Hand-over note, visit to the regional schools authority

The authority runs a drone-racing league for its technical colleges. It is going to tender for five-inch FPV racing quadcopters, 230 mm between diagonally opposite motors: 300 a year for four years. Students from 16 up fly them and mend them.

They already own, and we must fit:
- propellers up to 132 mm across, 5 mm bore, 7 mm hub, M5 nut
- four-cell packs, 14.8 V, 1,500 mAh, 180 g, 34 mm high, XT60 plug, good for 128 A in bursts

They have also fixed:
- a video unit of 44 x 37.8 x 14.4 mm that gives off 8 W, with a 21.1 mm wide nose camera
- an action camera of 62.3 x 44.9 x 33 mm, 116 g
- control electronics on the 30.5 mm M3 hole square

Targets:
- under 600 g with both cameras, without pack and propellers
- in that state it goes into a 240 x 240 x 140 mm case
- thrust at least five times flying weight; a single propeller may pull 15 N
- heats last two minutes
- nose camera tilt adjustable from 5 to 45 degrees
- a hard landing puts 150 N upward under one motor, with no lasting bend
- an arm loaded beyond that bends and doesn't splinter; students change it at the track in ten minutes without soldering
- dry weather and sports halls, -5 to 35 °C

Spares carry marks in the tender. Everything that wears or gets hit, down to motor rotors and bearings, must be sold singly for five years. The price ceiling is 1,300 euros complete with both cameras, and 25 euros for a spare arm.

We are a small precision works with sheet cutting, printing, grinding, turning, welding, routing and milling. Regular suppliers do castings, pressings, mouldings, circuit boards, heat treatment and coatings.

## Design

**What the league's flying asks of the structure**

At the limit the craft weighs 600 g plus 180 g of pack and about 20 g of propellers, so 0.8 kg or 7.8 N. Five times that is 39 N, or 9.8 N a rotor. I size the structure for 15 N a rotor. The hard case is the landing: 150 N under one motor, at the end of an arm.

**Where everything sits**

The pack goes underneath, the boards and video unit between two decks, and the action camera on top. The alternative is the pack on the deck with the action camera above it. The camera's top is at 110 mm now; a 34 mm bay would lift it to 144 mm, out of the case.

The height between the decks adds up. Nuts take 2.4 mm, two boards on grommets 12.5, lock nuts 4, and the video unit with its tape 14.9. That makes 33.8 mm. Posts of 35 mm leave 1.2 mm, where silicone washers of 1.5 mm press the unit up against its tape.

In plan, a true X would part all the propeller tips by about 31 mm. I choose a hybrid X, with the front motors 144 mm apart and the rear ones 168 mm. The brief doesn't force this, and it costs room at the nose: the front tips pass 12 mm apart.

**Arms that bend and come off**

A one-piece frame has fewer screws, but one bent arm scraps it. Separate arms between two 2 mm plates keep the spare cheap. Each root is forked round its inner screw and stack screw. With those slack and the outer screw out, the arm draws out and the boards stay put. The motor unscrews from the arm with its wires still soldered.

Carbon laminate would be lighter. It splinters when overloaded, which the brief rules out, and we don't stock it. Aluminium bends.

I take the worst place to be the post's screw hole, 87.5 mm from a rear motor. The moment is 150 N x 87.5 mm = 13.1 N m. The section there is 10 mm wide less a 3.2 mm hole, and 6 mm thick: 6.8 x 6² / 6 = 40.8 mm³. That gives 322 MPa. 7075-T6 yields at about 500 MPa and 6061-T6 at about 275, which settles the alloy. At 4 mm thick the stress would be 724 MPa.

Arms and plates are flat, so they are routed from sheet, tumbled and anodised, with no tooling. One arm serves both sides when turned over, so there are two kinds of arm and not four. The 25 euro spare asks for that.

**Motors that can be mended**

Complete motors would be less work, but we couldn't promise their rotors singly for five years. So I buy the wound stator, magnets and bearings, and make the base, bell top, flux ring and shaft.

For 9.8 N, a 132 mm disc needs 168 W in ideal flow, so about 300 W at the shaft with a real propeller. The 2306 stator at 2,750 rpm/V gives 3.5 mN m/A: 0.15 N m at 45 A after idle losses. At 31,000 rpm that is 490 W. That speed takes 31,000 / 2,750 = 11.3 V of the pack's 14.8. There is no gearing; the propeller is clamped to the bell.

The shaft is hardened 420 stainless, ground to run in two 4 x 9 x 4 mm bearings. The propeller's pull reaches the lower bearing through an M2 end screw, washer, O-ring and shim. With that screw out, the rotor pulls out for repair.

Two press fits hold the rotor together. The steel flux ring is 0.028 to 0.070 mm tight on the aluminium bell top. At -5 °C the aluminium shrinks about 0.008 mm more than the steel, so at least 0.020 mm remains at rest and about 0.013 mm at 46,200 rpm, unloaded on a full 16.8 V pack. The bell top is 0.017 to 0.030 mm tight on the shaft.

Bases and bell tops are turned from 7075 bar and then milled. The base lies flat on the arm, so it is scalloped and spoked to let air up to the winding.

**Current and heat**

The pack's 128 A is 32 A a motor, and each bridge of the speed controller is meant for 45 A. I estimate 13 W of loss at 128 A and, with the square of the current, 0.7 W at a flight's mean of 30 A. A small aluminium spreader covers the upper transistors. Full current is for bursts of a second or two.

The video unit's 8 W is steadier. Heat-conducting tape joins it to the underside of the top plate, which leads the heat on to the posts. Here aluminium helps.

**Holding two cameras**

The nose camera sits between two cheeks, each with a pivot screw and a second screw in a curved slot 5.5 mm away. The slot's ends stop the tilt at 0 and 50 degrees. The cheeks slide on the front posts. They are shaped round the propeller, so they are printed in PA12 powder; a mould for each hand wouldn't suit the price. Nylon doesn't stretch, so small crush ribs in the bores grip the posts.

The action camera wants something soft that holds without a clamp. A TPU band, up to 0.25 mm inside the camera on every side, is stretched round it. Our printers run no TPU, so this is the one moulded piece, and four years' craft share its mould. Moulding asks for 0.5 to 1 degree of draft, hollows in the thick foot, and slides from below and behind.

**Wires, assembly and service**

Three 20 AWG wires lie on each arm under cloth tape. Two 14 AWG wires run to the XT60, tied to the speed controller's tail so that a tug doesn't reach the solder. The nose camera's lead has a service loop, so its plug can be pulled while the deck is held above its posts.

Motors are built first. Then the arms go between the plates, followed by stack screws, posts, motors, speed controller, flight controller, nose, deck, cradle and action camera. The rubber battery pad goes on after that. It is notched round the screw heads, so they stay in reach for changing an arm.

**Check against the brief**

- Motor diagonal: met, 229.8 mm from axis to axis.
- Propellers: missed, as the battery plug can hang into the rear left disc until a bracket holds it. The largest clears the cheeks by 3.2 mm. A 7 mm hub and a 6.8 mm nut leave 0.2 mm of the 14 mm shaft end.
- Pack: it fits underneath, but its protection is missed, as a flat landing strikes the cells until a tray carries the blow.
- Video unit, cameras and 30.5 mm square: met in size, with 1.2 mm left over the stack, 21.1 mm between the cheeks, a band shaped to the action camera and the M3 holes 30.5 mm apart. The unit's 8 W is open: windows in the top plate leave the tape about 40 % of its area. Its temperature in still air at 35 °C is to be worked out, and the windows closed if it runs too hot.
- Mass under 600 g: open. My budget was 472 g; aluminium takes it to about 540 g by estimate. The plug's bracket and the pack's tray come on top, so it is to be weighed with both.
- Case: met as drawn, 208 x 202 x 118 mm with antennas in 240 x 240 x 140 mm; the plug's bracket must stay within that too.
- Thrust: met on paper, to be tested on a stand. Four rotors at 9.8 N take about 1,200 W at the shafts, 63 % of the pack's 128 A x 14.8 V = 1,890 W. 15 N from one rotor would take a propeller of 65 % efficiency (317 W ideal of 490 W), above the 56 % I reckon with, and the pack can't feed four at that level. The arm would bear it at 32 MPa.
- Two-minute heats: 1.5 Ah at 30 A is 3 minutes; to be flown.
- Tilt: met, 0 to 50 degrees.
- 150 N landing: not shown yet. The arm's nominal 322 MPa is below the 500 MPa yield, but the edge of the screw hole sees about twice as much and yields locally. Whether that leaves a bend is to be worked out, and the 10 mm root widened if it does. The clamped joint and plates are to be drop-tested, and bending without splinters is to be shown in the same test.
- Arm change: no soldering, met. The tape over the wires has to be renewed, the stack screw's nut held with a thin spanner and the screws given fresh thread locker, so the ten minutes are to be timed.
- Temperature: the press fits hold at -5 °C; the boards at 35 °C are to be tested.
- Single spares: met for the pieces we make and the standard bearings. For the other bought parts, such as wound stators, magnets and antennas, the first order either binds the supplier to five years or buys that stock with it.
- Price: not costed, neither the craft at 1,300 euros nor the spare arm at 25; both sums are due before we tender. Untooled flat parts, two arm patterns, printed cheeks and a single mould serve it.

The weak spots are my own trades. There is no fuse or switch, so only the plug isolates the craft. As students mend it, a plug-in current limiter for the first start after a repair must still be added to the delivery. Left hanging, the battery plug reaches the rim of the rear left propeller disc, so once plugged in it must be tied clear before arming. That can be forgotten, so before release the frame must get a bracket that holds the plug and the pack's own lead clear of the disc, tried with the authority's packs. On the centre line the plug would pass both rear discs by 10 mm. How far back it can be fixed hangs on the length of the packs' leads, which the brief doesn't give and we have to ask for. The pack hangs lowest, so it meets the ground first in a flat landing. A crushed pack can burn, so before release a stiff tray, strapped on with the pack and sharing the 60 g left under 600 with that bracket, must carry the blow past its cells and pass a drop test. To size its floor and walls we need the packs' length and width too, as the brief gives only their height. Until then both needs are missed, and the model has neither the bracket nor the tray. The nylon cheeks pass on more shock than soft ones would, so the drop test must include the nose camera. The speed controller can't hold its burst current in still air, and the XT60 is rated at 60 A, so it too bears 128 A only for a second or two. Nothing enforces that yet: the controllers' settings must limit the current, to values found in a heating test.

design.py (build123d, millimetres) builds the pieces and their assembly, and ends with product, the parts list, where each made piece names the folder of its shop programs. Its other words: bodies: what moves as one, the first standing still; joins: how the copies of a body hold; joints: a tree, each at 0 in the pose drawn; holds_by: the pair that keeps a setting, or hand, or load; flexible: thin and springy; stops: copies that meet at the end of a range; cables: drawn only; order: each copy with the way it comes from, and how far; show: about six seconds of the product at work; in_place: wound, tied or threaded where it sits; yearly: how many are made in a year; spec: the ratings, loads, sizes and flows of such a product; drives: what moves each axis; tools: tool points with their payload; balances: it walks, flies, swims or balances; tolerances: datums, sizes and fits that matter, by piece. Part 1 of 2:

FILE: design.py
"""Five-inch FPV racing quadcopter on a 230 mm hybrid-X frame. The nose points to -x, the left side to -y."""

import math

from build123d import *


# ---- Frame ----
FRONT_REACH, FRONT_ANGLE = 111, 40.5  # centre to motor axis, and the arm's angle to the centre line
REAR_REACH, REAR_ANGLE = 119, 45
ARM_T, PLATE_T = 6, 2
ARM_W, ROOT_W = 8, 10
FLARE_FROM, FLARE_TO, FLARE_R = 33, 45, 30  # the root narrows to the shank between these radii
ROOT_GAP, ROOT_END = 0.1, 3  # the four roots butt on the two centre lines
FORK_W = 3.4  # the root is forked round inner screw and stack screw: with these slack and the outer screw out, an arm draws out
SHANK_SLOT, CENTRE_HOLE = (-8, -46), 14  # a slot under the wires and a hole in the centre plates save weight in aluminium
PAD_END, PAD_HORN_R = 11.3, 1.4
# Each side of the motor pad: horn, waist, shoulder, the shoulder's radius, and where it meets the shank
PAD_FLANK = ((13.6, 14.2), (1, 9.6), (-7.3, 11.7), 2, -25)
PAD_INNER = ((15.8, -17), (4, -11.1), (-6.6, -8.5), 6, -22)
MOTOR_PCD, SHAFT_RELIEF = 16, 9  # "16 x 16" motor foot: four M3 on a 16 circle
M3_CLEAR, MOUTH = 3.2, 0.15  # MOUTH: the chamfer at a tapped hole
POST_RADIUS, INNER_RADIUS = 31.5, 12  # posts and inner arm screws, along each arm
STACK = 30.5  # standard flight controller square
POST_D, POST_H, POST_THREAD, POST_DRILL, POST_CHAMFER = 5, 35, 8, 10.5, 0.3
EAR_END, EAR_W, EAR_R = 39.5, 10.6, 2  # ears of the two centre plates
WAIST_SIDE, WAIST_END, WAIST_R = (10.5, 18.5), (19, 7), 7  # the waist seats a 20 mm battery strap
DRILL_POINT = math.tan(math.radians(31))
CLINCH_HOLE = 4.2
DECK_EAR_R, DECK_SIDES, DECK_FRONT, DECK_R = 4.7, [(-14.5, 19.2), (12, 19.2)], (-17.3, 4.5), 4
TAIL_TIP, TAIL_NECK, TAIL_ARM = 46, (36, 7), (33.7, 17)
TAIL_WINDOW = [(18, 2.3), (34.4, 2.3), (31.1, 15.8), (27.8, 18.4), (18, 14.2)]
TAIL_WINDOW_R = 1.6
DECK_WINDOW = [(-13, 2.3), (14, 2.3), (14, 15), (-13, 15)]  # two more windows save weight between cradle and video unit
GRIP_PAD, GRIP_PAD_T, GRIP_PAD_NOTCH, GRIP_PAD_R = (36, 30), 3, 8, 1  # the pack lies on this rubber, clear of all screw heads

# ---- Levels ----
BUTTON_H, WASHER_T = 1.65, 0.5
Z_BOTTOM = GRIP_PAD_T
Z_ARM = Z_BOTTOM + PLATE_T
Z_CLAMP = Z_ARM + ARM_T
Z_POST = Z_CLAMP + PLATE_T
Z_TOP = Z_POST + POST_H
Z_DECK = Z_TOP + PLATE_T

# ---- Motor 2306, heights above the arm ----
BASE_D, BASE_FOOT_D, BASE_H, BASE_BEVEL_H = 28.4, 25, 3.8, 1.8
SCALLOP_D, SCALLOP_H, SCALLOP_RADIUS, SCALLOP_STEP = 2.2, 2.7, 13.2, 15
VENT_W, VENT_RADIUS, VENT_R = 7.4, 11, 1.6
# The base is spoked: air comes in through scallops and vents and rises to the winding through three windows and four slots
AIR_WINDOW, AIR_WINDOW_TO, AIR_WINDOW_R = ((6.8, 2.7), (12.2, 4.3)), 13, 1.7
AIR_SLOT_RADIUS, AIR_SLOT_L, AIR_SLOT_W = 12.1, 3.6, 2
LEAD_NOTCH_W, LEAD_NOTCH_FROM, LEAD_NOTCH_R = 7.6, 8.6, 1.6
TUBE_D, TUBE_STEP_D, TUBE_TOP = 10.96, 12.4, 13  # bearing tube
BEARING_BORE, BEARING_D, BEARING_W, BEARING_RACE_D, BEARING_LAND_D = 4, 9, 4, 5.6, 8  # 684ZZ
BEARING_SEAT_D = BEARING_D - 0.01  # light press
Z_BEARINGS = (2, TUBE_TOP - BEARING_W)
LEAD_IN = 0.3
STATOR_D, STATOR_H, STATOR_BORE, STATOR_YOKE_D, Z_STATOR, SLOTS = 23, 6, 11, 13.4, 6.3, 12
TOOTH_W, SHOE_T, SLOT_MOUTH = 2.3, 0.7, 1.4  # the teeth carry the magnets' flux without saturating
COIL_FROM, COIL_TO, COIL_W, COIL_END = 6.9, 10.5, 3.6, 1.6  # six turns a tooth, in delta
RING_D, Z_RING, Z_BELL = 29, 4.2, 13.6
RING_BORE = 26.5  # the wall carries the magnets' flux at under 1.7 T
POLES, MAGNET_W, MAGNET_H, AIR_GAP, BOND = 14, 4.4, 7, 0.2, 0.02
SPIGOT_H, LIP_H, MAGNET_POCKET_W = 2, 0.8, 4.5  # lips on the spigot space the magnets
RING_PRESS, HUB_PRESS, JOURNAL_PLAY = 0.07, 0.03, 0.005  # the two press fits alone hold ring, bell top and shaft together
BELL_INSIDE_D, BELL_ROOF, BELL_HUB_D, BELL_BORE, Z_HUB = 23.6, 14.7, 9, 5.2, 14.3
SEAT_D, Z_SEAT, DOME_TOP, DOME_EDGE, DOME_R = 13.2, 17.5, 17.1, 16, 2
Z_LEDGE, SPOKE_GROUPS = 14.4, 3
SLOT_W, SLOT_PITCH, SLOT_FROM, SLOT_TO = 2.6, 3.5, 6.9, 13.5
WINDOW_RIB, WINDOW_FROM, WINDOW_R = 6.2, 7.6, 1.5
GRIP_GROOVES, GRIP_FROM, GRIP_TO, GRIP_BALL, GRIP_DEPTH = 9, 3.6, 5.8, 1, 0.15
COLLAR_D, SHOULDER_H = 7.6, 0.3  # the collar takes the prop nut's pull; its shoulder meets the inner ring alone
UNDERCUT_D, UNDERCUT_W = 3.8, 1  # room for the grinding wheel's corner
# The end washer seats on the shaft and presses on the lower inner ring through an O-ring and a shim, which take up 0.1 either way
SHIM_D, SHIM_T, O_RING_CORD, O_RING_FITTED, END_WASHER_D, END_WASHER_T = 5.5, 0.2, 1, 0.8, 6, 0.8
Z_SHAFT = Z_BEARINGS[0] - SHIM_T - O_RING_FITTED
PUTTY_T, PUTTY_H, PUTTY_ARC = 1.2, 1, 30  # on the land under the magnets; size and place differ from rotor to rotor
PROP_D, PROP_PITCH, PROP_H, PROP_THREAD = 5, 0.8, 14, 9  # M5 propeller seat: over a 7 mm hub the tip passes the nut's nylon
TIP_BORE, TIP_DEPTH = 2.5, 4.5
RELIEF_D, RELIEF_W = 3.9, 1.5
END_THREAD, END_DRILL = 5, 7  # M2 end screw
Z_PROP_NUT = Z_SEAT + 8  # parked on the end of the thread, held by its nylon
WIRE_D, WIRE_PITCH, WIRE_Z = 1.8, 1.9, 1.2
LEAD_END, SLEEVE_FROM, SLEEVE_TO, SLEEVE_WALL = -16, -14.6, -22.5, 0.3
TAPE_FROM, TAPE_TO, TAPE_T = -39, -65, 0.2

# ---- Stack ----
BOARD_T, BOARD_HOLE = 1.6, 4
NUT_H, GROMMET_D, GROMMET_FOOT, GROMMET_HEAD = 2.4, 6, 3.6, 1.3
GROMMET_SQUEEZE = 0.5  # by the lock nuts
GROMMET_H = GROMMET_FOOT + BOARD_T + GROMMET_HEAD
Z_GROMMET = Z_POST + NUT_H
Z_ESC = Z_GROMMET + GROMMET_FOOT
Z_FC = Z_ESC + GROMMET_H
Z_LOCK_NUT, LOCK_NUT_H = Z_GROMMET + 2 * GROMMET_H - GROMMET_SQUEEZE, 4
ESC_L, ESC_W, ESC_R = 39, 41, 4.2
ESC_TAB = [(28.4, 15, 2), (31, 9, 3), (31, 0, 3), (28, -9.5, 2)]  # the tail that carries battery lead and capacitor
MOTOR_PAD_PITCH, MOTOR_PAD_Y, MOTOR_PAD_HOLE = 4, 18.5, 1.2
BATTERY_PAD, BATTERY_PAD_HOLE, BATTERY_PAD_SIZE = (20.1, 4.7), 3.5, (5.9, 6.4)  # 3 mm between the poles
LEAD_TIE_X, LEAD_TIE_SLOT_Y, LEAD_TIE_SLOT, LEAD_TIE_BITE = 25.2, 7.2, (3.2, 1.2), 0.3  # a tie binds both battery wires to the tail
FC_L, FC_WAIST, FC_EAR_FROM, FC_R = 38.6, 33.4, (9.6, 12), 4
SPREADER_L, SPREADER_W, SPREADER_T, SPREADER_R = 22.4, 32, 1.2, 0.9
# Four wings cover the corner transistors, and the grommets between them keep the spreader off the solder joints
WING_END, WING_FROM, WING_TO, WING_ROOT, WING_R = 16.6, 5.5, 11.8, 12.2, 3.2
SPREADER_RIB_L, SPREADER_RIB_W, SPREADER_RIB_H = 21, 2, 1.5  # the rib stands on the board between socket and shunts
FET_PITCH, FET_ROW, CORNER_ROW, FET_H = 5.6, 13.2, 8.6, 1
GAP_PAD_L, GAP_PAD_W, GAP_PAD_T = 21, 5, SPREADER_RIB_H - FET_H  # the pads stick to spreader and transistors alike, without preload
SOCKET_X, SOCKET_L, SOCKET_H, SOCKET_PLUG, SOCKET_PITCH = 18.6, 4.25, 2.9, 1.6, 1  # JST SH, mouths at the boards' ends
CAP_D, CAP_L, CAP_END, CAP_HEADING, CAP_LEAD_D, CAP_LEAD_PITCH = 10, 12.5, (32.3, -2.8), -60, 0.6, 5
CAP_KNEE, CAP_HOLE = 2.5, 0.8  # both leads turn up this far from the bung, into holes at their own pitch
BED_T, BED_W, BED_FROM, BED_TO = 1.2, 6.6, -3.3, 8  # silicone bonds the can under the tail and encloses its leads
Z_CAP = Z_ESC - BED_T - CAP_D / 2
PLUG_AT, PLUG_HEADING, PLUG_PITCH = (69.8, -6.2, 27.4), -12, 7.2  # XT60
PLUG_W, PLUG_H, PLUG_L, SHROUD_L = 15.6, 8.2, 13.5, 10.5
BATTERY_WIRE_D = 3.7

# ---- Video unit, nose camera and antennas ----
UNIT_L, UNIT_W, UNIT_H, UNIT_FRONT, UNIT_TAPE_T = 44, 37.8, 14.4, -18.5, 0.5
UNIT_SOCKET_Z, UNIT_TAPE = 4, (32, 36)
CUSHION_D, CUSHION_T = 6, 1.5  # four silicone washers on the lock nuts, drawn free, press the unit up against its tape
COAX_D, COAX_PLUG, COAX_PLUG_IN, COAX_PLUG_Z, COAX_PRESS = 1.4, (3.5, 9, 4), 1.5, 9.5, 0.04  # the nose camera's flat plug in the unit's front
COAX_LOOP_R, COAX_EXIT = 5, (7, 1)  # its lead lies in a service loop behind the camera
Z_UNIT = Z_TOP - UNIT_TAPE_T - UNIT_H
ANTENNA_Y, Z_MMCX, MMCX_OUT, MMCX_IN = 11.5, 42.8, 2.4, 2
STALK_D, STALK_RISE, STALK_R, STALK_SPLAY, STALK_RUN, STALK_HEADING = 2.4, 18, 44, 33, 19.5, 75
ANTENNA_CAP_D, ANTENNA_CAP_H, ANTENNA_NECK_D, ANTENNA_NECK_H = 13.4, 14.5, 6.4, 2.5
CAMERA_W, CAMERA_TOP, CAMERA_BOTTOM, CAMERA_FRONT, CAMERA_BACK = 21.1, 4.6, -14.6, -3.4, 12
LENS_Z, LENS_D, LENS_FROM, LENS_TO = -5, 14.2, -8.4, -13.8
PIVOT, SLOT_RADIUS = (-39.3, 34.4), 5.5
TILT, TILT_MIN, TILT_MAX = 38, 0, 50
M2_CLEAR, M2_BORE, M2_BORE_DEPTH, CAMERA_THREAD = 2.3, 4.3, 1.9, 4
CHEEK_T, SLEEVE_D, CHEEK_BORE = 4.1, 10, 5.4
SLEEVE_H = POST_H - 0.3  # the top plate always seats on the posts
# Nylon doesn't stretch on as TPU does: three crush ribs at each end of the bore grip the post
CRUSH_BORE, CRUSH_RIB_D, CRUSH_RIB_L, CRUSH_RIBS, SLEEVE_LEAD_IN = 4.92, 1.2, 4, 3, 0.8
# The cheek's sections from nose to back: x, outer y, bottom, top, edge radius, and how far its top leans off the inner face.
# Its nose is rounded in, clear of the largest propeller
CHEEK_ROWS = [(-48.8, 12.8, 26.9, 32.9, 1, 0.6), (-47.4, 13.6, 24.4, 35.4, 1.2, 0.6), (-45, 14.6, 22.4, 37.4, 1.4, 0.6), (-41.5, 14.7, 21.2, 38.6, 1.4, 0.6),
              (-37.5, 15, 20.6, 39, 1.4, 0.6), (-34, 16.9, 19, 39.8, 1.6, 0.8), (-31, 20.2, 16, 42, 2, 2), (-28.5, 23.1, 12.6, 46, 2, 4),
              (-26, 24.8, 11.4, 47.2, 2, 4.6), (-23, 24.6, 11.4, 44.4, 2, 3.6), (-20.2, 22, 11.4, 37.4, 2, 2)]

# ---- Action camera and cradle ----
ACTION_W, ACTION_H, ACTION_D, ACTION_R, ACTION_EDGE = 62.3, 44.9, 25, 7, 2.5
SCREEN_DEPTH = 0.2
ACTION_AT, ACTION_TILT = (9.5, 57), 21  # its lower rear edge
ACTION_LENS_W, ACTION_LENS_H, ACTION_LENS_D, ACTION_LENS_R, ACTION_LENS_AT = 30.6, 28, 7.6, 4.5, (-15.4, 30.2)
SHUTTER_Y, SHUTTER_W, SHUTTER_H, DISPLAY, DISPLAY_AT = 18, 12, 0.45, (15, 15), (17.5, 27)
BAND_W, BAND_T, BAND_EDGE, CRADLE_BASE_T, CRADLE_BACK, CRADLE_BLEND = 35, 2.2, 0.6, 2.4, 17.5, 1.6
EAR_FITTED = 2  # the deck screws squeeze the ears to this
# The TPU band is drawn free, so much inside the camera on every side: stretched 0.8 %, it grips with about 90 N, 80 times the camera's weight
BAND_STRETCH, BAND_LEAD_IN, NOTCH_PLAY, SHUTTER_RAMP = 0.25, 0.6, 0.3, 30
# The printers run no TPU, so the cradle is moulded: it has draft, and is cored from below and between two ribs behind
DRAFT, CORE_FROM, CORE_TO, RIB_Y, RIB_TOP = 0.5, -11.8, 7.5, 10.5, 92
SPINE = [(23, 67.4), (27, 85.4)]  # the back of the band thickens toward its foot
LUG_Z, LUG_T, LUG_GAP = 62.2, 1.8, 2.9
TIE_W, TIE_T, TIE_HEAD, TIE_PLAY = 2.5, 0.8, 3.6, 0.2
LOWER_TIE, UPPER_TIE = (19.3, LUG_Z + LUG_T + LUG_GAP / 2), (23, 80.4)  # x of the tunnel in the spine, and height

ON_FLOOR = (Align.CENTER, Align.CENTER, Align.MIN)
HANGING = (Align.CENTER, Align.CENTER, Align.MAX)


def polar(r, angle):
    return r * math.cos(math.radians(angle)), r * math.sin(math.radians(angle))


# Front left, front right, rear right, rear left: reach and heading of each arm
ARMS = [(FRONT_REACH, 180 + FRONT_ANGLE), (FRONT_REACH, 180 - FRONT_ANGLE), (REAR_REACH, REAR_ANGLE), (REAR_REACH, -REAR_ANGLE)]
BELL_TURNS = [12, 105, 87, 114]
POSTS = [polar(POST_RADIUS, a) for _, a in ARMS]
INNER_SCREWS = [polar(INNER_RADIUS, a) for _, a in ARMS]
STACK_HOLES = [(i * STACK / 2, j * STACK / 2) for i, j in ((-1, -1), (-1, 1), (1, 1), (1, -1))]
MOTOR_HOLES = [polar(MOTOR_PCD / 2, 45 + 90 * k) for k in range(4)]
AIR_ANGLES = (-90, 0, 90)
SCALLOP_ANGLES = [a + k * SCALLOP_STEP for a in AIR_ANGLES for k in (-1, 0, 1)]
# Three pads a motor, from the corner toward the middle of the side
MOTOR_PADS = [[(math.copysign((2.5 - k) * MOTOR_PAD_PITCH, x), math.copysign(MOTOR_PAD_Y, y)) for k in range(3)] for x, y in STACK_HOLES]
BATTERY_PADS = [(BATTERY_PAD[0], side * BATTERY_PAD[1]) for side in (1, -1)]  # plus, minus
LEAD_TIE_SLOTS = [(LEAD_TIE_X, side * LEAD_TIE_SLOT_Y) for side in (1, -1)]
CORNER_FETS = [(math.copysign(2.5 * FET_PITCH, x), math.copysign(CORNER_ROW, y)) for x, y in STACK_HOLES]
CAP = Location((*CAP_END, Z_CAP), (0, 0, CAP_HEADING)) * Pos(-CAP_L, 0)  # on the bung, x along the can
CAP_HOLES = [tuple((CAP * Pos(-CAP_KNEE, side * CAP_LEAD_PITCH / 2)).position)[:2] for side in (-1, 1)]  # plus, minus
ANTENNA_X = UNIT_FRONT + UNIT_L + MMCX_OUT
CAMERA_SCREW_Y = CAMERA_W / 2 + CHEEK_T - M2_BORE_DEPTH


def outline(corners):
    """A face through corners (x, y) or (x, y, radius)."""
    with BuildSketch() as s:
        with BuildLine():
            FilletPolyline(*[c[:2] for c in corners], radius=[c[2] if len(c) > 2 else 0 for c in corners], close=True)
        make_face()
    face = s.face()
    return face if face.normal_at().Z > 0 else -face


def both_sides(half):
    """Corners of the +y half, front to back, and their mirror images."""
    return half + [(c[0], -c[1], *c[2:]) for c in reversed(half) if c[1]]


def on_arm(angle, along, across):
    (x, y), (u, v) = polar(along, angle), polar(across, angle + 90)
    return x + u, y + v


# ---- Arms and plates ----

def arm(reach, angle):
    """Origin on the motor's axis, x outward; the opposite arm is the same one turned over."""
    shank, root, tip = ARM_W / 2, ROOT_W / 2, ROOT_GAP - reach
    stack_screw, inner_screw = Vector(*polar(STACK / math.sqrt(2), 45 - angle)) - (reach, 0), Vector(INNER_RADIUS - reach, 0)
    sides = ((1, 90 - angle, PAD_FLANK), (-1, angle, PAD_INNER))
    with BuildPart() as p:
        with BuildSketch() as s:
            with BuildLine():
                ThreePointArc(PAD_FLANK[0], (PAD_END, 0), PAD_INNER[0])
                for side, sector, (horn, waist, shoulder, _, neck) in sides:
                    ThreePointArc(horn, waist, shoulder)
                    TangentArc((neck, side * shank), shoulder, tangent=(1, 0))
                    Polyline((neck, side * shank), (FLARE_TO - reach, side * shank), (FLARE_FROM - reach, side * root),
                             (tip + root / math.tan(math.radians(sector)), side * root), (tip, 0))
            make_face()
            for side, _, (horn, _, shoulder, blend, _) in sides:
                for at, r in ((horn, PAD_HORN_R), (shoulder, blend), ((FLARE_TO - reach, side * shank), FLARE_R)):
                    fillet(s.vertices().sort_by_distance((*at, 0))[0], r)
            split(bisect_by=Plane.YZ.offset(ROOT_END - reach))
            SlotCenterPoint(inner_screw + (inner_screw - stack_screw), stack_screw, FORK_W, mode=Mode.SUBTRACT)
            with Locations((sum(SHANK_SLOT) / 2, 0)):
                SlotOverall(SHANK_SLOT[0] - SHANK_SLOT[1], FORK_W, mode=Mode.SUBTRACT)
            Circle(SHAFT_RELIEF / 2, mode=Mode.SUBTRACT)
            with Locations(*MOTOR_HOLES, (POST_RADIUS - reach, 0)):
                Circle(M3_CLEAR / 2, mode=Mode.SUBTRACT)
        extrude(amount=ARM_T, dir=(0, 0, 1))
    return p.part


def make_front_arm():
    return arm(FRONT_REACH, FRONT_ANGLE)


def make_rear_arm():
    return arm(REAR_REACH, REAR_ANGLE)


def centre_plate(inner_hole):
    ear = lambda angle: [(*on_arm(angle, EAR_END, side * EAR_W / 2), EAR_R) for side in (1, -1)]
    half = [(-WAIST_END[0], WAIST_END[1], WAIST_R), *ear(180 - FRONT_ANGLE), (-WAIST_SIDE[0], WAIST_SIDE[1], WAIST_R),
            (*WAIST_SIDE, WAIST_R), *ear(REAR_ANGLE), (*WAIST_END, WAIST_R)]
    with BuildPart() as p:
        extrude(outline(both_sides(half)), PLATE_T)
        with Locations(*POSTS, *STACK_HOLES):
            Hole(M3_CLEAR / 2)
        with Locations(*INNER_SCREWS):
            Hole(inner_hole / 2)
        Hole(CENTRE_HOLE / 2)
    return p.part


def make_bottom_plate():
    return centre_plate(M3_CLEAR)


def make_clamp_plate():
    return centre_plate(CLINCH_HOLE)


def make_battery_pad():
    """A rubber cross with a notch for each inner screw and stack screw."""
    with BuildPart() as p:
        with BuildSketch() as s:
            Rectangle(*GRIP_PAD)
            for inner_screw, stack_screw in zip(INNER_SCREWS, STACK_HOLES):
                SlotCenterPoint(stack_screw, inner_screw, GRIP_PAD_NOTCH, mode=Mode.SUBTRACT)
            fillet([v for v in s.vertices() if v.center().length > GRIP_PAD[1] / 2], GRIP_PAD_R)
        extrude(amount=GRIP_PAD_T)
    return p.part


def ear_flank(corner, post, side):
    """Where a line from corner touches the round ear about post."""
    dx, dy = corner[0] - post[0], corner[1] - post[1]
    x, y = polar(DECK_EAR_R, math.degrees(math.atan2(dy, dx) + side * math.acos(DECK_EAR_R / math.hypot(dx, dy))))
    return post[0] + x, post[1] + y


def deck(back):
    """The four-eared outline that top plate and cradle share; back: its corners behind the rear ears."""
    front, rear = POSTS[1], POSTS[2]
    half = [(*DECK_FRONT, DECK_R), ear_flank(DECK_FRONT, front, -1), ear_flank(DECK_SIDES[0], front, 1), *[(*c, 2 * DECK_R) for c in DECK_SIDES],
            ear_flank(DECK_SIDES[1], rear, -1), ear_flank(back[0], rear, 1), *back]
    with BuildSketch() as s:
        add(outline(both_sides(half)))
        with Locations(*POSTS):
            Circle(DECK_EAR_R)
    return s.sketch


def make_top_plate():
    with BuildPart() as p:
        with BuildSketch() as s:
            add(deck([(*TAIL_ARM, 8), (*TAIL_NECK, 9), (TAIL_TIP, 0, 1.2)]))
            for window in (DECK_WINDOW, TAIL_WINDOW):
                for side in (1, -1):
                    add(outline([(x, side * y, TAIL_WINDOW_R) for x, y in window]), mode=Mode.SUBTRACT)
        extrude(amount=PLATE_T)
        with Locations(*POSTS):
            Hole(M3_CLEAR / 2)
    return p.part


def make_post():
    with BuildPart() as p:
        Cylinder(POST_D / 2, POST_H, align=ON_FLOOR)
        chamfer(p.edges().filter_by(GeomType.CIRCLE), POST_CHAMFER)
        for end in (Plane.XY.offset(POST_H), -Plane.XY):
            with Locations(end):
                add(tapped(3, 0.5, POST_THREAD, POST_DRILL), mode=Mode.SUBTRACT)
    return p.part


def turned(profile):
    """A solid about z from corners (r, z) or (r, z, radius)."""
    return revolve(Plane.XZ * outline(profile), Axis.Z, mode=Mode.PRIVATE)


def tapped(d, pitch, thread, drill):
    """A blind tapped hole from z = 0 downward, with the drill's point."""
    core = (d - pitch) / 2
    return turned([(0, 0), (d / 2 + MOUTH, 0), (d / 2, -MOUTH), (d / 2, -thread), (core, -thread), (core, -drill), (0, -drill - core * DRILL_POINT)])


# ---- Camera mounts ----

def cheek_slot():
    """The lower camera screw's way about the pivot; the play beside the screw is taken off the ends, which are the stops."""
    play = math.degrees((M2_CLEAR - 2) / 2 / SLOT_RADIUS)
    with BuildLine(mode=Mode.PRIVATE) as way:
        CenterArc(PIVOT, SLOT_RADIUS, -90 - TILT_MAX + play, TILT_MAX - TILT_MIN - 2 * play)
    return way.edge()


def sleeve_bore():
    """The room for the post, with a lead-in at the foot and ramps on the crush ribs."""
    r, rib, c = CHEEK_BORE / 2, CRUSH_RIB_D / 2, SLEEVE_LEAD_IN
    with BuildPart() as p:
        add(turned([(0, 0), (r + c, 0), (r, c), (r, SLEEVE_H), (0, SLEEVE_H)]))
        for z in (2 * c, SLEEVE_H - CRUSH_RIB_L - 2 * c):
            with Locations((0, 0, z)), PolarLocations(r, CRUSH_RIBS):
                add(turned([(0, 0), (rib, c), (rib, CRUSH_RIB_L), (0, CRUSH_RIB_L + c)]), mode=Mode.SUBTRACT)
        Cylinder(CRUSH_BORE / 2, SLEEVE_H, align=ON_FLOOR)
    return p.part


def make_right_cheek():
    """In the craft's coordinates."""
    inner, (px, py) = CAMERA_W / 2, POSTS[1]
    with BuildPart() as p:
        for x, y, low, high, r, lean in CHEEK_ROWS:
            with BuildSketch(Plane.YZ.offset(x)):
                add(outline([(inner - 1, low), (y, low, r), (y, high, r), (inner + lean, high, r / 2), (inner - 1, high - 1.6 * (lean + 1))]))
        loft()
        with Locations((0, inner, Z_POST)):  # flat against the camera and on the clamp plate
            Box(FRONT_REACH, POST_H, SLEEVE_H, align=(Align.CENTER, Align.MIN, Align.MIN), mode=Mode.INTERSECT)
        with Locations((px, py, Z_POST)):
            Cylinder(SLEEVE_D / 2, SLEEVE_H, align=ON_FLOOR)
            add(sleeve_bore(), mode=Mode.SUBTRACT)
        for hole, start in ((M2_CLEAR, inner - 1), (M2_BORE, CAMERA_SCREW_Y)):
            with BuildSketch(Plane.XZ.offset(-start)):
                SlotArc(cheek_slot(), hole)
                with Locations(PIVOT):
                    Circle(hole / 2)
            extrude(amount=-2 * CHEEK_T, mode=Mode.SUBTRACT)
    return p.part


def make_left_cheek():
    with BuildPart() as p:
        add(mirror(make_right_cheek(), Plane.XZ, mode=Mode.PRIVATE))
    return p.part


ACTION_PLACE = Location((ACTION_AT[0], 0, ACTION_AT[1]), (0, ACTION_TILT, 0))


def tilted(x, z):
    """From the action camera's side view to the craft's."""
    at = (ACTION_PLACE * Pos(x, 0, z)).position
    return at.X, at.Z


def stalk_path():
    """An antenna's coax from its plug upward; it leans toward +x of its own coordinates."""
    with BuildLine(Plane.XZ, mode=Mode.PRIVATE) as way:
        Line((0, 0), (0, STALK_RISE))
        CenterArc((STALK_R, STALK_RISE), STALK_R, 180, -STALK_SPLAY)
        x, z = polar(STALK_R, 180 - STALK_SPLAY)
        PolarLine((STALK_R + x, STALK_RISE + z), STALK_RUN, 90 - STALK_SPLAY)
    return way.wire()


def stalk_at(z):
    """Where the right antenna crosses the height z, on its bend."""
    x, y = polar(STALK_R - math.sqrt(STALK_R**2 - (z - Z_MMCX - STALK_RISE) ** 2), STALK_HEADING)
    return ANTENNA_X + x, ANTENNA_Y + y


def tie_loop(x, z, grow):
    """The inside of a cable tie round the right antenna and the cradle's rib, grown by so much."""
    (x0, y0), (x1, y1) = stalk_at(z - TIE_W / 2), stalk_at(z + TIE_W / 2)
    r = STALK_D / 2
    low, high, back = min(y0 - r - 0.3, RIB_Y - TIE_PLAY) - grow, max(y1 + r + 0.4, BAND_W / 2) + grow, x1 + r + 0.1 + grow
    return outline([(x - grow, low, 0.3 + grow), (back, low, 0.8 + grow), (back, high, 0.8 + grow), (x - grow, high, 0.3 + grow)])


def under_base():
    """All that lies below the top of the cradle's base, which falls to both sides by the draft."""
    ridge, far = Z_DECK + CRADLE_BASE_T, 2 * BAND_W
    eaves = ridge - far * math.tan(math.radians(DRAFT))
    with BuildPart() as p:
        with BuildSketch(Plane.YZ):
            add(outline([(0, ridge), (far, eaves), (far, ridge - far), (-far, ridge - far), (-far, eaves)]))
        extrude(amount=far, both=True)
    return p.part


def foot_cores():
    """Two pockets from below, in the wedge under the camera."""
    wide = (BAND_W - 3 * BAND_T) / 2
    with BuildPart() as p:
        with BuildSketch(Plane.XY.offset(Z_DECK)):
            with Locations(((CORE_FROM + CORE_TO) / 2, 0)), GridLocations(0, wide + BAND_T, 1, 2):
                RectangleRounded(CORE_TO - CORE_FROM, wide, 1.5)
        extrude(amount=ACTION_D, taper=2 * DRAFT)
        split(bisect_by=Plane(ACTION_PLACE * Pos(0, 0, -BAND_T)), keep=Keep.BOTTOM)
    return p.part


def back_core():
    """The hollow between the two ribs behind the camera, drawn out toward +x."""
    low = Z_DECK + CRADLE_BASE_T + 0.2
    with BuildPart() as p:
        with BuildSketch(Plane.YZ.offset(ANTENNA_X + STALK_D)):
            with Locations((0, (low + RIB_TOP) / 2)):
                RectangleRounded(2 * RIB_Y, RIB_TOP - low, 1.5)
        extrude(amount=-ACTION_D, taper=2 * DRAFT)
        split(bisect_by=Plane(ACTION_PLACE * Plane.YZ.offset(BAND_T).location))
    return p.part


def make_cradle():
    """In the craft's coordinates. The action camera is pushed in from the left until its lens meets the band and its shutter button is in its notch."""
    z_base, out, half = Z_DECK + CRADLE_BASE_T, ACTION_EDGE + BAND_T, BAND_W / 2
    front, top = -ACTION_D - BAND_T, ACTION_H + BAND_T
    chin, root = tilted(front, -BAND_T)[0], z_base - 1
    side_view, (lens_y, lens_z) = Plane(ACTION_PLACE * Plane.XZ.location), ACTION_LENS_AT
    with BuildPart() as p:
        # The band's right half, then its mirror image
        with BuildSketch(Plane.XZ):
            add(outline([(chin - 0.2, root), (chin + 2.6, z_base + 2, 3), (*tilted(front, 1), 6), (*tilted(front, top), out),
                         (*tilted(BAND_T + 0.8, top), out), (*SPINE[1], 10), SPINE[0], (CRADLE_BACK - 0.5, root)]))
        extrude(amount=-half, taper=DRAFT)
        chamfer([e for e in p.edges().group_by(Axis.Y)[-1] if e.center().Z > z_base], BAND_EDGE)
        with BuildSketch(side_view.offset(-half)):
            with Locations((-ACTION_D / 2, ACTION_H / 2)):
                grip = BAND_STRETCH - half * math.tan(math.radians(DRAFT))
                RectangleRounded(ACTION_D - 2 * grip, ACTION_H - 2 * grip, ACTION_EDGE - grip)
        extrude(amount=half, taper=DRAFT, mode=Mode.SUBTRACT)
        chamfer(p.faces().sort_by(Axis.Y)[-1].inner_wires()[0].edges(), 2 * BAND_LEAD_IN, BAND_LEAD_IN, reference=p.faces().sort_by(Axis.Y)[-1])
        # Two lugs for the antenna to lean on, and the blend into the base
        with BuildSketch(Plane.XZ):
            with Locations(*[(CRADLE_BACK, LUG_Z + k * (LUG_T + LUG_GAP)) for k in (0, 1)]):
                RectangleRounded(ANTENNA_X - STALK_D / 2 - CRADLE_BACK, LUG_T, 0.6, align=(Align.MIN, Align.MIN))
        extrude(amount=-half, taper=DRAFT)
        with BuildSketch(Plane.YZ.offset(CORE_FROM - 1)):
            with BuildLine():
                RadiusArc((half, z_base + CRADLE_BLEND), (half + CRADLE_BLEND, z_base - 0.2), -1.5 * CRADLE_BLEND)
                Polyline((half + CRADLE_BLEND, z_base - 0.2), (half - 1, root), (half - 1, z_base + CRADLE_BLEND), (half, z_base + CRADLE_BLEND))
            make_face()
        extrude(amount=CRADLE_BACK - CORE_FROM, dir=(1, 0, 0))
        # Tunnels for the cable ties
        with BuildSketch(Plane.XZ):
            with Locations(*[(x - TIE_T / 2, z) for x, z in (LOWER_TIE, UPPER_TIE)]):
                RectangleRounded(TIE_T + 2 * TIE_PLAY, TIE_W + 2 * TIE_PLAY, 0.3)
        extrude(amount=-half, mode=Mode.SUBTRACT)
        mirror(about=Plane.XZ)
        with BuildPart():
            with BuildSketch(Plane.XY.offset(Z_DECK)):
                add(deck([(CRADLE_BACK, half - 3, 1.5)]))
                with Locations(*POSTS):
                    Circle(M3_CLEAR / 2, mode=Mode.SUBTRACT)
            extrude(amount=2 * CRADLE_BASE_T)
            add(under_base(), mode=Mode.INTERSECT)
        add([foot_cores(), back_core()], mode=Mode.SUBTRACT)
        # The notch for the lens, which stops the camera sideways; under the roof's lip it takes the band's whole inside corner
        edge, low = lens_y + ACTION_LENS_W / 2, lens_z - ACTION_LENS_H / 2 - NOTCH_PLAY
        flare = BAND_W * math.tan(math.radians(2 * DRAFT))
        for behind, high in ((NOTCH_PLAY, top + 1), (ACTION_EDGE, ACTION_H)):
            with BuildSketch(Plane(ACTION_PLACE * Plane.YZ.offset(behind - ACTION_D).location)):
                add(outline([(edge, low, ACTION_LENS_R), (edge, high), (-BAND_W, high + flare), (-BAND_W, low - flare)]))
            extrude(amount=-out - 1, mode=Mode.SUBTRACT)
        # The notch for the shutter button, with a ramp that lifts the band over it as the camera is pushed out
        roof = Plane(ACTION_PLACE * Pos(-ACTION_D / 2, SHUTTER_Y, ACTION_H - 1))
        with BuildSketch(roof):
            RectangleRounded(SHUTTER_W + 2 * NOTCH_PLAY, SHUTTER_W + 2 * NOTCH_PLAY, 3)
        extrude(amount=2 * BAND_T, mode=Mode.SUBTRACT)
        with BuildSketch(Plane(roof.location * Plane.YZ.location)):
            wall, high = -SHUTTER_W / 2 - NOTCH_PLAY, 1 + 2 * SHUTTER_H
            add(outline([(0, 0), (0, high), (wall, high), (wall - high / math.tan(math.radians(SHUTTER_RAMP)), 0)]))
        extrude(amount=SHUTTER_W / 2 + NOTCH_PLAY, both=True, mode=Mode.SUBTRACT)
    return p.part


# ---- Motor: z = 0 on the arm, the leads leave toward -x ----

def make_motor_base():
    seat, land, tube, c = BEARING_SEAT_D / 2, BEARING_LAND_D / 2, TUBE_D / 2, LEAD_IN
    low, high = Z_BEARINGS[0] + BEARING_W, Z_BEARINGS[1]
    with BuildPart() as p:
        add(turned([(seat + c, 0), (BASE_FOOT_D / 2, 0), (BASE_D / 2, BASE_BEVEL_H), (BASE_D / 2, BASE_H), (TUBE_STEP_D / 2, BASE_H),
                    (TUBE_STEP_D / 2, Z_STATOR), (tube, Z_STATOR), (tube, TUBE_TOP - c), (tube - c, TUBE_TOP), (seat + c, TUBE_TOP),
                    (seat, TUBE_TOP - c), (seat, high), (land, high), (land, low), (seat, low), (seat, c)]))
        with BuildSketch():
            add(base_scallops())
        extrude(amount=SCALLOP_H, mode=Mode.SUBTRACT)
        with BuildSketch():
            with Locations(*MOTOR_HOLES):
                Circle(3 / 2)
            with Locations(*[Rot(0, 0, a) for a in AIR_ANGLES]):
                add(air_window())
            with PolarLocations(AIR_SLOT_RADIUS, 4, 45):
                SlotCenterToCenter(AIR_SLOT_L, AIR_SLOT_W, rotation=90)
            with Locations((-LEAD_NOTCH_FROM, 0)):
                RectangleRounded(BASE_D / 2, LEAD_NOTCH_W, LEAD_NOTCH_R, align=(Align.MAX, Align.CENTER))
        extrude(amount=BASE_H, mode=Mode.SUBTRACT)
    return p.part


def air_window():
    """Between two spokes of the base, about +x."""
    return outline(both_sides([*[(*c, AIR_WINDOW_R) for c in AIR_WINDOW], (AIR_WINDOW_TO, 0, AIR_WINDOW_TO - 2)]))


def base_scallops():
    """Under the rim: a wide vent over each point of the pad, and three scallops between two vents."""
    with BuildSketch() as s:
        with PolarLocations(VENT_RADIUS, 4, 45):
            RectangleRounded(BASE_D / 4, VENT_W, VENT_R, align=(Align.MIN, Align.CENTER))
        for angle in SCALLOP_ANGLES:
            with Locations(Rot(0, 0, angle) * Pos(SCALLOP_RADIUS + 2, 0)):
                SlotCenterToCenter(4, SCALLOP_D)
    return s.sketch


def bell_window():
    """The large window between two groups of slots, about +x; it runs out through the rim."""
    half, far = 180 / SPOKE_GROUPS, RING_D / 2 + 2
    along = (WINDOW_FROM - WINDOW_RIB * math.sin(math.radians(half))) / math.cos(math.radians(half))
    inner, outer = on_arm(half, along, -WINDOW_RIB), on_arm(half, far, -WINDOW_RIB)
    return outline([(*inner, WINDOW_R), (inner[0], -inner[1], WINDOW_R), (outer[0], -outer[1], WINDOW_R), (far, -outer[1], WINDOW_R),
                    (far, outer[1], WINDOW_R), (*outer, WINDOW_R)])


def bell_slots():
    """One group of slots about +x: the centres of each slot's two ends."""
    r0, r1 = SLOT_FROM + SLOT_W / 2, SLOT_TO - SLOT_W / 2
    return [((math.sqrt(r0**2 - y**2), y), (math.sqrt(r1**2 - y**2), y)) for y in (-SLOT_PITCH, 0, SLOT_PITCH)]


def make_bell_top():
    bore, spigot, foot, c = BELL_BORE / 2, (RING_BORE + RING_PRESS) / 2, Z_BELL - SPIGOT_H, LEAD_IN
    with BuildPart() as p:
        add(turned([(bore + c, Z_HUB), (BELL_HUB_D / 2, Z_HUB), (BELL_HUB_D / 2, BELL_ROOF), (BELL_INSIDE_D / 2, BELL_ROOF), (BELL_INSIDE_D / 2, foot),
                    (spigot - c, foot), (spigot, foot + c), (spigot, Z_BELL), (RING_D / 2, Z_BELL), (RING_D / 2, DOME_EDGE, DOME_R), (SEAT_D / 2, DOME_TOP),
                    (SEAT_D / 2, Z_SEAT), (bore, Z_SEAT), (bore, Z_HUB + c)]))
        with BuildSketch(Plane.XY.offset(Z_LEDGE)):
            with PolarLocations(0, SPOKE_GROUPS, 180 / SPOKE_GROUPS):
                add(bell_window())
            for (x0, y), (x1, _) in bell_slots():
                with PolarLocations(0, SPOKE_GROUPS):
                    with Locations(((x0 + x1) / 2, y)):
                        SlotCenterToCenter(x1 - x0, SLOT_W)
        extrude(amount=Z_SEAT - Z_LEDGE, mode=Mode.SUBTRACT)
        with BuildSketch(Plane.XY.offset(foot)):
            with PolarLocations(BELL_INSIDE_D / 2 + 1, POLES):
                Rectangle(5, MAGNET_POCKET_W)
        extrude(amount=LIP_H, mode=Mode.SUBTRACT)
        # Grooves that bite into the propeller's hub
        groove = turned([(0, GRIP_FROM - GRIP_BALL / 2), (GRIP_BALL / 2, GRIP_FROM - GRIP_BALL / 2, GRIP_BALL / 2 - 0.01),
                         (GRIP_BALL / 2, GRIP_TO + GRIP_BALL / 2, GRIP_BALL / 2 - 0.01), (0, GRIP_TO + GRIP_BALL / 2)])
        with PolarLocations(0, GRIP_GROOVES):
            with Locations(Location((0, 0, Z_SEAT + GRIP_BALL / 2 - GRIP_DEPTH), (0, 90, 0))):
                add(groove, mode=Mode.SUBTRACT)
    return p.part


def make_flux_ring():
    bore, c = RING_BORE / 2, LEAD_IN
    with BuildPart() as p:
        add(turned([(bore, Z_RING), (RING_D / 2 - c, Z_RING), (RING_D / 2, Z_RING + c), (RING_D / 2, Z_BELL), (bore + c, Z_BELL), (bore, Z_BELL - c)]))
    return p.part


def make_shaft():
    journal, seat, prop, c = (BEARING_BORE - JOURNAL_PLAY) / 2, (BELL_BORE + HUB_PRESS) / 2, PROP_D / 2, LEAD_IN
    foot, top, undercut = Z_SHAFT, Z_SEAT + PROP_H, TUBE_TOP - UNDERCUT_W
    thread = top - PROP_THREAD
    with BuildPart() as p:
        add(turned([(0, foot), (journal - c, foot), (journal, foot + c), (journal, undercut), (UNDERCUT_D / 2, undercut),
                    (UNDERCUT_D / 2, TUBE_TOP), (BEARING_RACE_D / 2, TUBE_TOP),
                    (BEARING_RACE_D / 2, TUBE_TOP + SHOULDER_H), (COLLAR_D / 2, TUBE_TOP + SHOULDER_H), (COLLAR_D / 2, Z_HUB),
                    (seat, Z_HUB), (seat, Z_SEAT - c), (prop, Z_SEAT), (prop, thread - RELIEF_W), (RELIEF_D / 2, thread - RELIEF_W),
                    (RELIEF_D / 2, thread), (prop, thread), (prop, top - 2 * c), (prop - 2 * c, top), (TIP_BORE / 2, top),
                    (TIP_BORE / 2, top - TIP_DEPTH), (0, top - TIP_DEPTH - TIP_BORE / 2 * DRILL_POINT)]))
        with Locations(-Plane.XY.offset(foot)):
            add(tapped(2, 0.4, END_THREAD, END_DRILL), mode=Mode.SUBTRACT)
    return p.part


def make_magnet():
    with BuildPart() as p:
        with BuildSketch(Plane.XY.offset(Z_BELL - SPIGOT_H + LIP_H)):
            Circle(RING_BORE / 2 - BOND)
            Circle(STATOR_D / 2 + AIR_GAP, mode=Mode.SUBTRACT)
            Rectangle(RING_BORE, MAGNET_W, align=(Align.MIN, Align.CENTER), mode=Mode.INTERSECT)
        extrude(amount=-MAGNET_H)
    return p.part


def make_reversed_magnet():
    return make_magnet()


def make_balancing_putty():
    with BuildPart() as p:
        with BuildSketch(Plane.XZ):
            with Locations((RING_BORE / 2 - BOND, Z_BELL - SPIGOT_H + LIP_H - MAGNET_H)):
                Rectangle(PUTTY_T, PUTTY_H, align=(Align.MAX, Align.MAX))
        revolve(axis=Axis.Z, revolution_arc=PUTTY_ARC)
    return p.part


def make_stator_core():
    with BuildPart() as p:
        with BuildSketch(Plane.XY.offset(Z_STATOR)):
            Circle(STATOR_D / 2)
            Circle(STATOR_D / 2 - SHOE_T, mode=Mode.SUBTRACT)
            with PolarLocations(STATOR_D / 2, SLOTS, 180 / SLOTS):
                Rectangle(4 * SHOE_T, SLOT_MOUTH, mode=Mode.SUBTRACT)
            with PolarLocations((STATOR_D - SHOE_T) / 4, SLOTS):
                Rectangle((STATOR_D - SHOE_T) / 2, TOOTH_W)
            Circle(STATOR_YOKE_D / 2)
            Circle(STATOR_BORE / 2, mode=Mode.SUBTRACT)
        extrude(amount=STATOR_H)
    return p.part


def make_winding():
    """Twelve coils, the ring of their links underneath, and the three lead ends."""
    z_low = Z_STATOR - COIL_END
    with BuildPart() as coil:
        with BuildSketch(Plane.YZ.offset(COIL_FROM)):
            with Locations((0, Z_STATOR + STATOR_H / 2)):
                RectangleRounded(COIL_W, STATOR_H + 2 * COIL_END, COIL_END)
                Rectangle(TOOTH_W, STATOR_H, mode=Mode.SUBTRACT)
        extrude(amount=COIL_TO - COIL_FROM)
    with BuildPart() as p:
        with PolarLocations(0, SLOTS):
            add(coil.part)
        with BuildSketch(Plane.XY.offset(z_low + 0.2)):
            Circle(COIL_TO - 0.3)
            Circle(COIL_TO - 1.5, mode=Mode.SUBTRACT)
        extrude(amount=0.8)
        with BuildSketch(Plane.XZ):
            add(outline([(0.5 - COIL_TO, z_low + 0.6), (1.4 - COIL_TO, z_low + 0.6), (1.4 - COIL_TO, WIRE_Z - WIRE_D / 2, 1.5), (LEAD_END, WIRE_Z - WIRE_D / 2),
                         (LEAD_END, WIRE_Z + WIRE_D / 2), (0.5 - COIL_TO, WIRE_Z + WIRE_D / 2, 0.5)]))
        extrude(amount=WIRE_PITCH + WIRE_D / 2, both=True)
    return p.part


def make_lead_sleeve():
    wide = 2 * WIRE_PITCH + WIRE_D
    with BuildPart() as p:
        with BuildSketch(Plane.YZ.offset(SLEEVE_FROM)):
            with Locations((0, WIRE_Z)):
                RectangleRounded(wide + 2 * SLEEVE_WALL + 0.4, 2 * WIRE_Z, 0.9)
                Rectangle(wide + 0.04, WIRE_D + 0.04, mode=Mode.SUBTRACT)
        extrude(amount=SLEEVE_TO - SLEEVE_FROM)
    return p.part


def make_tape_band():
    def section(grow):
        w, wires, top = ARM_W / 2 + grow, WIRE_PITCH + WIRE_D / 2 + grow, WIRE_Z + WIRE_D / 2 + 0.05 + grow
        half = [(w, -ARM_T - grow, grow), (w, 0.2), (wires + 0.2, top, 0.9 + grow)]
        return outline(half + [(-c[0], *c[1:]) for c in reversed(half)])
    with BuildPart() as p:
        with BuildSketch(Plane.YZ.offset(TAPE_FROM)):
            add(section(TAPE_T))
            add(section(0), mode=Mode.SUBTRACT)
        extrude(amount=TAPE_TO - TAPE_FROM)
    return p.part


def make_bearing_inner_ring():
    return ring(BEARING_BORE, BEARING_RACE_D, BEARING_W)


def make_bearing_outer_ring():
    return ring(BEARING_RACE_D + 0.1, BEARING_D, BEARING_W)


# ---- Boards: bare, underside at z = 0 ----

def make_speed_controller():
    x, y = ESC_L / 2, ESC_W / 2
    with BuildPart() as p:
        with BuildSketch():
            add(outline([(-x, y, ESC_R), (x, y, ESC_R), (x, ESC_TAB[0][1], 1), *ESC_TAB, (x, ESC_TAB[-1][1], 1), (x, -y, ESC_R), (-x, -y, ESC_R)]))
            with Locations(*LEAD_TIE_SLOTS):
                SlotOverall(*LEAD_TIE_SLOT, mode=Mode.SUBTRACT)
        extrude(amount=BOARD_T)
        for places, d in ((STACK_HOLES, BOARD_HOLE), (sum(MOTOR_PADS, []), MOTOR_PAD_HOLE), (BATTERY_PADS, BATTERY_PAD_HOLE), (CAP_HOLES, CAP_HOLE)):
            with Locations(*places):
                Hole(d / 2)
    return p.part


def make_flight_controller():
    x, waist = FC_L / 2, FC_WAIST / 2
    rear = [(FC_EAR_FROM[0], waist, 2), (FC_EAR_FROM[1], x, 2), (x, x, FC_R)]
    with BuildPart() as p:
        extrude(outline(both_sides([(-c[0], *c[1:]) for c in reversed(rear)] + rear)), BOARD_T)
        with Locations(*STACK_HOLES):
            Hole(BOARD_HOLE / 2)
    return p.part


def make_heat_spreader():
    x, y, r = SPREADER_L / 2, SPREADER_W / 2, SPREADER_R
    rear = [(x, y, r), (x, WING_TO, WING_R), (WING_END, WING_TO, r), (WING_END, WING_FROM, r), (WING_ROOT, WING_FROM, WING_R)]
    with BuildPart() as p:
        with BuildSketch(Plane.XY.offset(SPREADER_RIB_H)):
            add(outline(both_sides([(-c[0], *c[1:]) for c in reversed(rear)] + rear)))
        extrude(amount=SPREADER_T)
        Box(SPREADER_RIB_L, SPREADER_RIB_W, SPREADER_RIB_H, align=ON_FLOOR)
    return p.part


def make_gap_pad():
    with BuildPart() as p:
        Box(GAP_PAD_L, GAP_PAD_W, GAP_PAD_T, align=HANGING)
    return p.part


def make_corner_pad():
    with BuildPart() as p:
        Box(GAP_PAD_W, GAP_PAD_W, GAP_PAD_T, align=HANGING)
    return p.part


def make_grommet():
    r, neck, groove = GROMMET_D / 2, BOARD_HOLE / 2, GROMMET_FOOT + BOARD_T
    with BuildPart() as p:
        add(turned([(1.52, 0), (r, 0, 0.5), (r, GROMMET_FOOT), (neck, GROMMET_FOOT), (neck, groove), (r, groove), (r, GROMMET_H, 0.5), (1.52, GROMMET_H)]))
    return p.part

def socket(ways):
    """With its keyed plug in; the mouth is at x = 0 and faces +x."""
    with BuildPart() as p:
        Box(SOCKET_L, (ways + 2) * SOCKET_PITCH, SOCKET_H, align=(Align.MAX, Align.CENTER, Align.MIN))
        with Locations((0, 0, SOCKET_H / 2)):
            Box(SOCKET_PLUG, (ways + 0.8) * SOCKET_PITCH, 2, align=(Align.MIN, Align.CENTER, Align.CENTER))
    return p.part


def make_stack_socket():
    return socket(8)


def make_video_socket():
    return socket(6)


def make_solder_joint():
    """The bead of solder round a motor wire's end, on its pad."""
    with BuildPart() as p:
        with BuildSketch():
            SlotOverall(3.4, 2.6, rotation=90)
        extrude(amount=WIRE_D)
        fillet(p.edges().group_by(Axis.Z)[-1], 1.2)
    return p.part


def make_battery_joint():
    """The solder that fills a battery pad's hole and grips the wire's end above it."""
    plug, bead = BATTERY_PAD_HOLE / 2 - BOND, BATTERY_WIRE_D / 2 + 0.2
    with BuildPart() as p:
        add(turned([(0, -BOARD_T), (plug, -BOARD_T), (plug, 0), (bead, 0), (bead, BATTERY_WIRE_D, 1.6), (0, BATTERY_WIRE_D)]))
    return p.part


def make_capacitor():
    """Origin on the bung, x along the can; its leads are bent up into the speed controller."""
    r, tip = CAP_D / 2, Z_ESC + BOARD_T + 0.3 - Z_CAP
    with BuildPart() as p:
        with Locations(Plane.YZ):
            add(turned([(0, 0), (r, 0, 0.6), (r, 1.6), (r - 0.4, 2.2), (r, 2.8), (r, CAP_L, 1), (r - 1.4, CAP_L), (r - 1.4, CAP_L - 0.2), (0, CAP_L - 0.2)]))
        for y in (-CAP_LEAD_PITCH / 2, CAP_LEAD_PITCH / 2):
            with BuildLine() as lead:
                FilletPolyline((0, y, 0), (-CAP_KNEE, y, 0), (-CAP_KNEE, y, tip), radius=1)
            with BuildSketch(Plane.YZ):
                with Locations((y, 0)):
                    Circle(CAP_LEAD_D / 2)
            sweep(path=lead.wire())
    return p.part


def make_capacitor_bed():
    """In the capacitor's coordinates; the lead tie keeps its way through it."""
    top = Z_ESC - Z_CAP
    with BuildPart() as p:
        with BuildSketch(Plane.XZ):
            add(outline([(BED_FROM, top), (BED_FROM, -1, 1.4), (0.5, -1), (0.5, top / 2), (BED_TO, top / 2), (BED_TO, top)]))
        extrude(amount=BED_W / 2, both=True)
        add(make_capacitor(), mode=Mode.SUBTRACT)
        with Locations(CAP.inverse() * Pos(LEAD_TIE_X, 0, Z_ESC)):
            Box(TIE_W + 2 * TIE_PLAY, 2 * (LEAD_TIE_SLOT_Y + TIE_T), TIE_T + TIE_PLAY, align=HANGING, mode=Mode.SUBTRACT)
    return p.part


def make_lead_tie():
    """Through the two slots in the speed controller's tail and over both battery wires; origin on the board's underside."""
    y, top = LEAD_TIE_SLOT_Y - TIE_T / 2, BOARD_T + BATTERY_WIRE_D - LEAD_TIE_BITE

    def loop(grow):
        half = [(y + grow, -grow, 0.1 + grow), (y + grow, top + grow, BATTERY_WIRE_D / 2 + grow)]
        return outline(half + [(-c[0], *c[1:]) for c in reversed(half)])
    with BuildPart() as p:
        with BuildSketch(Plane.YZ):
            add(loop(TIE_T))
            add(loop(0), mode=Mode.SUBTRACT)
        extrude(amount=TIE_W / 2, both=True)
        with Locations((0, y + TIE_T + 0.9, BOARD_T + 0.6)):
            Box(TIE_HEAD, TIE_HEAD - 1, TIE_HEAD, align=ON_FLOOR)
    return p.part


def plug_section(grow):
    """XT60: the minus side, toward -y, has its corners cut off."""
    y, z, cut = PLUG_W / 2 + grow, PLUG_H / 2 + grow, 2.6
    return outline([(y, z, 0.6), (cut - y, z, 0.6), (-y, z - cut, 0.6), (-y, cut - z, 0.6), (cut - y, -z, 0.6), (y, -z, 0.6)])


def make_battery_plug():
    """The wires come in at x = 0, through the shroud."""
    with BuildPart() as p:
        extrude(Plane.YZ.offset(SHROUD_L) * plug_section(0), PLUG_L)
        extrude(Plane.YZ.offset(SHROUD_L) * plug_section(0.3), 1)
        extrude(Plane.YZ.offset(SHROUD_L + PLUG_L) * plug_section(-0.9), -7.5, mode=Mode.SUBTRACT)
        with Locations(*[(SHROUD_L + 3.4, 1, side * PLUG_H / 2) for side in (1, -1)]):  # finger grips
            Box(3.6, 9, 0.5, mode=Mode.SUBTRACT)
        with BuildSketch(Plane.YZ.offset(SHROUD_L)):
            with GridLocations(PLUG_PITCH, 0, 2, 1):
                Circle(3.5 / 2)
        extrude(amount=PLUG_L, mode=Mode.SUBTRACT)
    return p.part


def make_plug_shroud():
    with BuildPart() as p:
        with BuildSketch(Plane.YZ):
            RectangleRounded(PLUG_W - 0.8, PLUG_H - 0.4, 2.4)
        extrude(amount=SHROUD_L)
        fillet(p.edges().group_by(Axis.X)[0], 1)
        for side in (1, -1):  # finger grips, and the windows of its two catches
            with Locations((SHROUD_L / 2 - 0.5, 0, side * (PLUG_H / 2 - 0.2))):
                Box(5.5, 9, 0.5, mode=Mode.SUBTRACT)
                with Locations((SHROUD_L / 2, 0)):
                    Box(1.6, 2.4, 1.2, mode=Mode.SUBTRACT)
        with BuildSketch(Plane.YZ):
            with GridLocations(PLUG_PITCH, 0, 2, 1):
                Circle(4.4 / 2)
        extrude(amount=SHROUD_L, mode=Mode.SUBTRACT)
    return p.part


def make_plug_pin():
    """Along z, from its solder cup."""
    tip = SHROUD_L + PLUG_L - 1
    with BuildPart() as p:
        add(turned([(0, 6), (2.15, 6), (2.15, SHROUD_L), (1.75, SHROUD_L), (1.75, tip, 1), (0, tip)]))
    return p.part


# ---- Video parts ----

def make_video_unit():
    """Digital air unit; origin under the middle of its front face."""
    side = Plane.XZ.offset(UNIT_W / 2)
    with BuildPart() as p:
        with BuildSketch():
            RectangleRounded(UNIT_L, UNIT_W, 3, align=(Align.MIN, Align.CENTER))
        extrude(amount=UNIT_H)
        chamfer(p.edges().group_by(Axis.Z)[0] + p.edges().group_by(Axis.Z)[-1], 0.6)
        for z, way in ((UNIT_H, -1), (0, 1)):  # cooling ribs
            with BuildSketch(Plane.XY.offset(z)):
                with Locations((UNIT_L / 2, 0)), GridLocations(0, 2.4, 1, 14):
                    Rectangle(UNIT_L - 4, 1)
            extrude(amount=0.5 * way, mode=Mode.SUBTRACT)
        for plane, way in ((side, -1), (Plane.XZ.offset(-UNIT_W / 2), 1)):
            with BuildSketch(plane):
                for z, length in ((2.7, 31), (4.9, 13.5), (7.1, 13.5), (9.3, 13.5), (11.5, 31)):
                    with Locations((6.5 + length / 2, z)):
                        SlotOverall(length, 0.8)
            extrude(amount=0.4 * way, mode=Mode.SUBTRACT)
        with BuildSketch(side):  # card slot, link lamp and link button
            with Locations((28.4, 8.7)):
                SlotOverall(12, 1.4)
            with Locations((28.2, 5.3), (36.2, 5.1)):
                Circle(0.7)
        extrude(amount=-2.5, mode=Mode.SUBTRACT)
        with Locations((28.4, 0.6 - UNIT_W / 2, 8.7)):  # the edge of the card
            Box(10.4, 2, 0.7, align=(Align.CENTER, Align.MIN, Align.CENTER))
        with BuildSketch(Plane.YZ):  # ribs of the front face
            with Locations((0, UNIT_H / 2)), GridLocations(21, 2.2, 2, 5):
                SlotOverall(9, 0.9)
        extrude(amount=0.5, mode=Mode.SUBTRACT)
        with Locations((COAX_PLUG_IN, 0, COAX_PLUG_Z)):
            add(coax_key(0), mode=Mode.SUBTRACT)
        with BuildSketch(Plane.YZ.offset(UNIT_L)):  # two MMCX sockets and the harness socket
            with Locations((ANTENNA_Y, Z_MMCX - Z_UNIT), (-ANTENNA_Y, Z_MMCX - Z_UNIT)):
                Circle(2.4 / 2)
            with Locations((0, UNIT_SOCKET_Z)):
                Rectangle(8.4, 2.6)
        extrude(amount=-3, mode=Mode.SUBTRACT)
    return p.part


def make_mounting_tape():
    with BuildPart() as p:
        Box(*UNIT_TAPE, UNIT_TAPE_T, align=HANGING)
    return p.part


def make_unit_cushion():
    return ring(3, CUSHION_D, CUSHION_T)


def coax_key(grow):
    """Keyed by one cut corner; origin on the floor of its socket."""
    deep, y, z = COAX_PLUG[0], COAX_PLUG[1] / 2 + grow, COAX_PLUG[2] / 2 + grow
    with BuildPart() as p:
        with BuildSketch(Plane.YZ):
            add(outline([(-y, -z, 0.4), (y, -z, 0.4), (y, z - 1.2), (y - 1.2, z), (-y, z, 0.4)]))
        extrude(amount=-deep)
    return p.part


def make_camera_plug():
    """The lead leaves toward -y."""
    return coax_key(COAX_PRESS / 2)


def make_antenna_plug():
    """MMCX elbow; origin on the socket's axis under the coax."""
    with BuildPart() as p:
        Box(3.6, 3.6, 4)
        with BuildSketch(Plane.YZ):
            Circle(2.4 / 2)
        extrude(amount=-MMCX_OUT - MMCX_IN)
        with BuildSketch(Plane.YZ):
            Circle(3.4 / 2)
        extrude(amount=-MMCX_OUT)
    return p.part
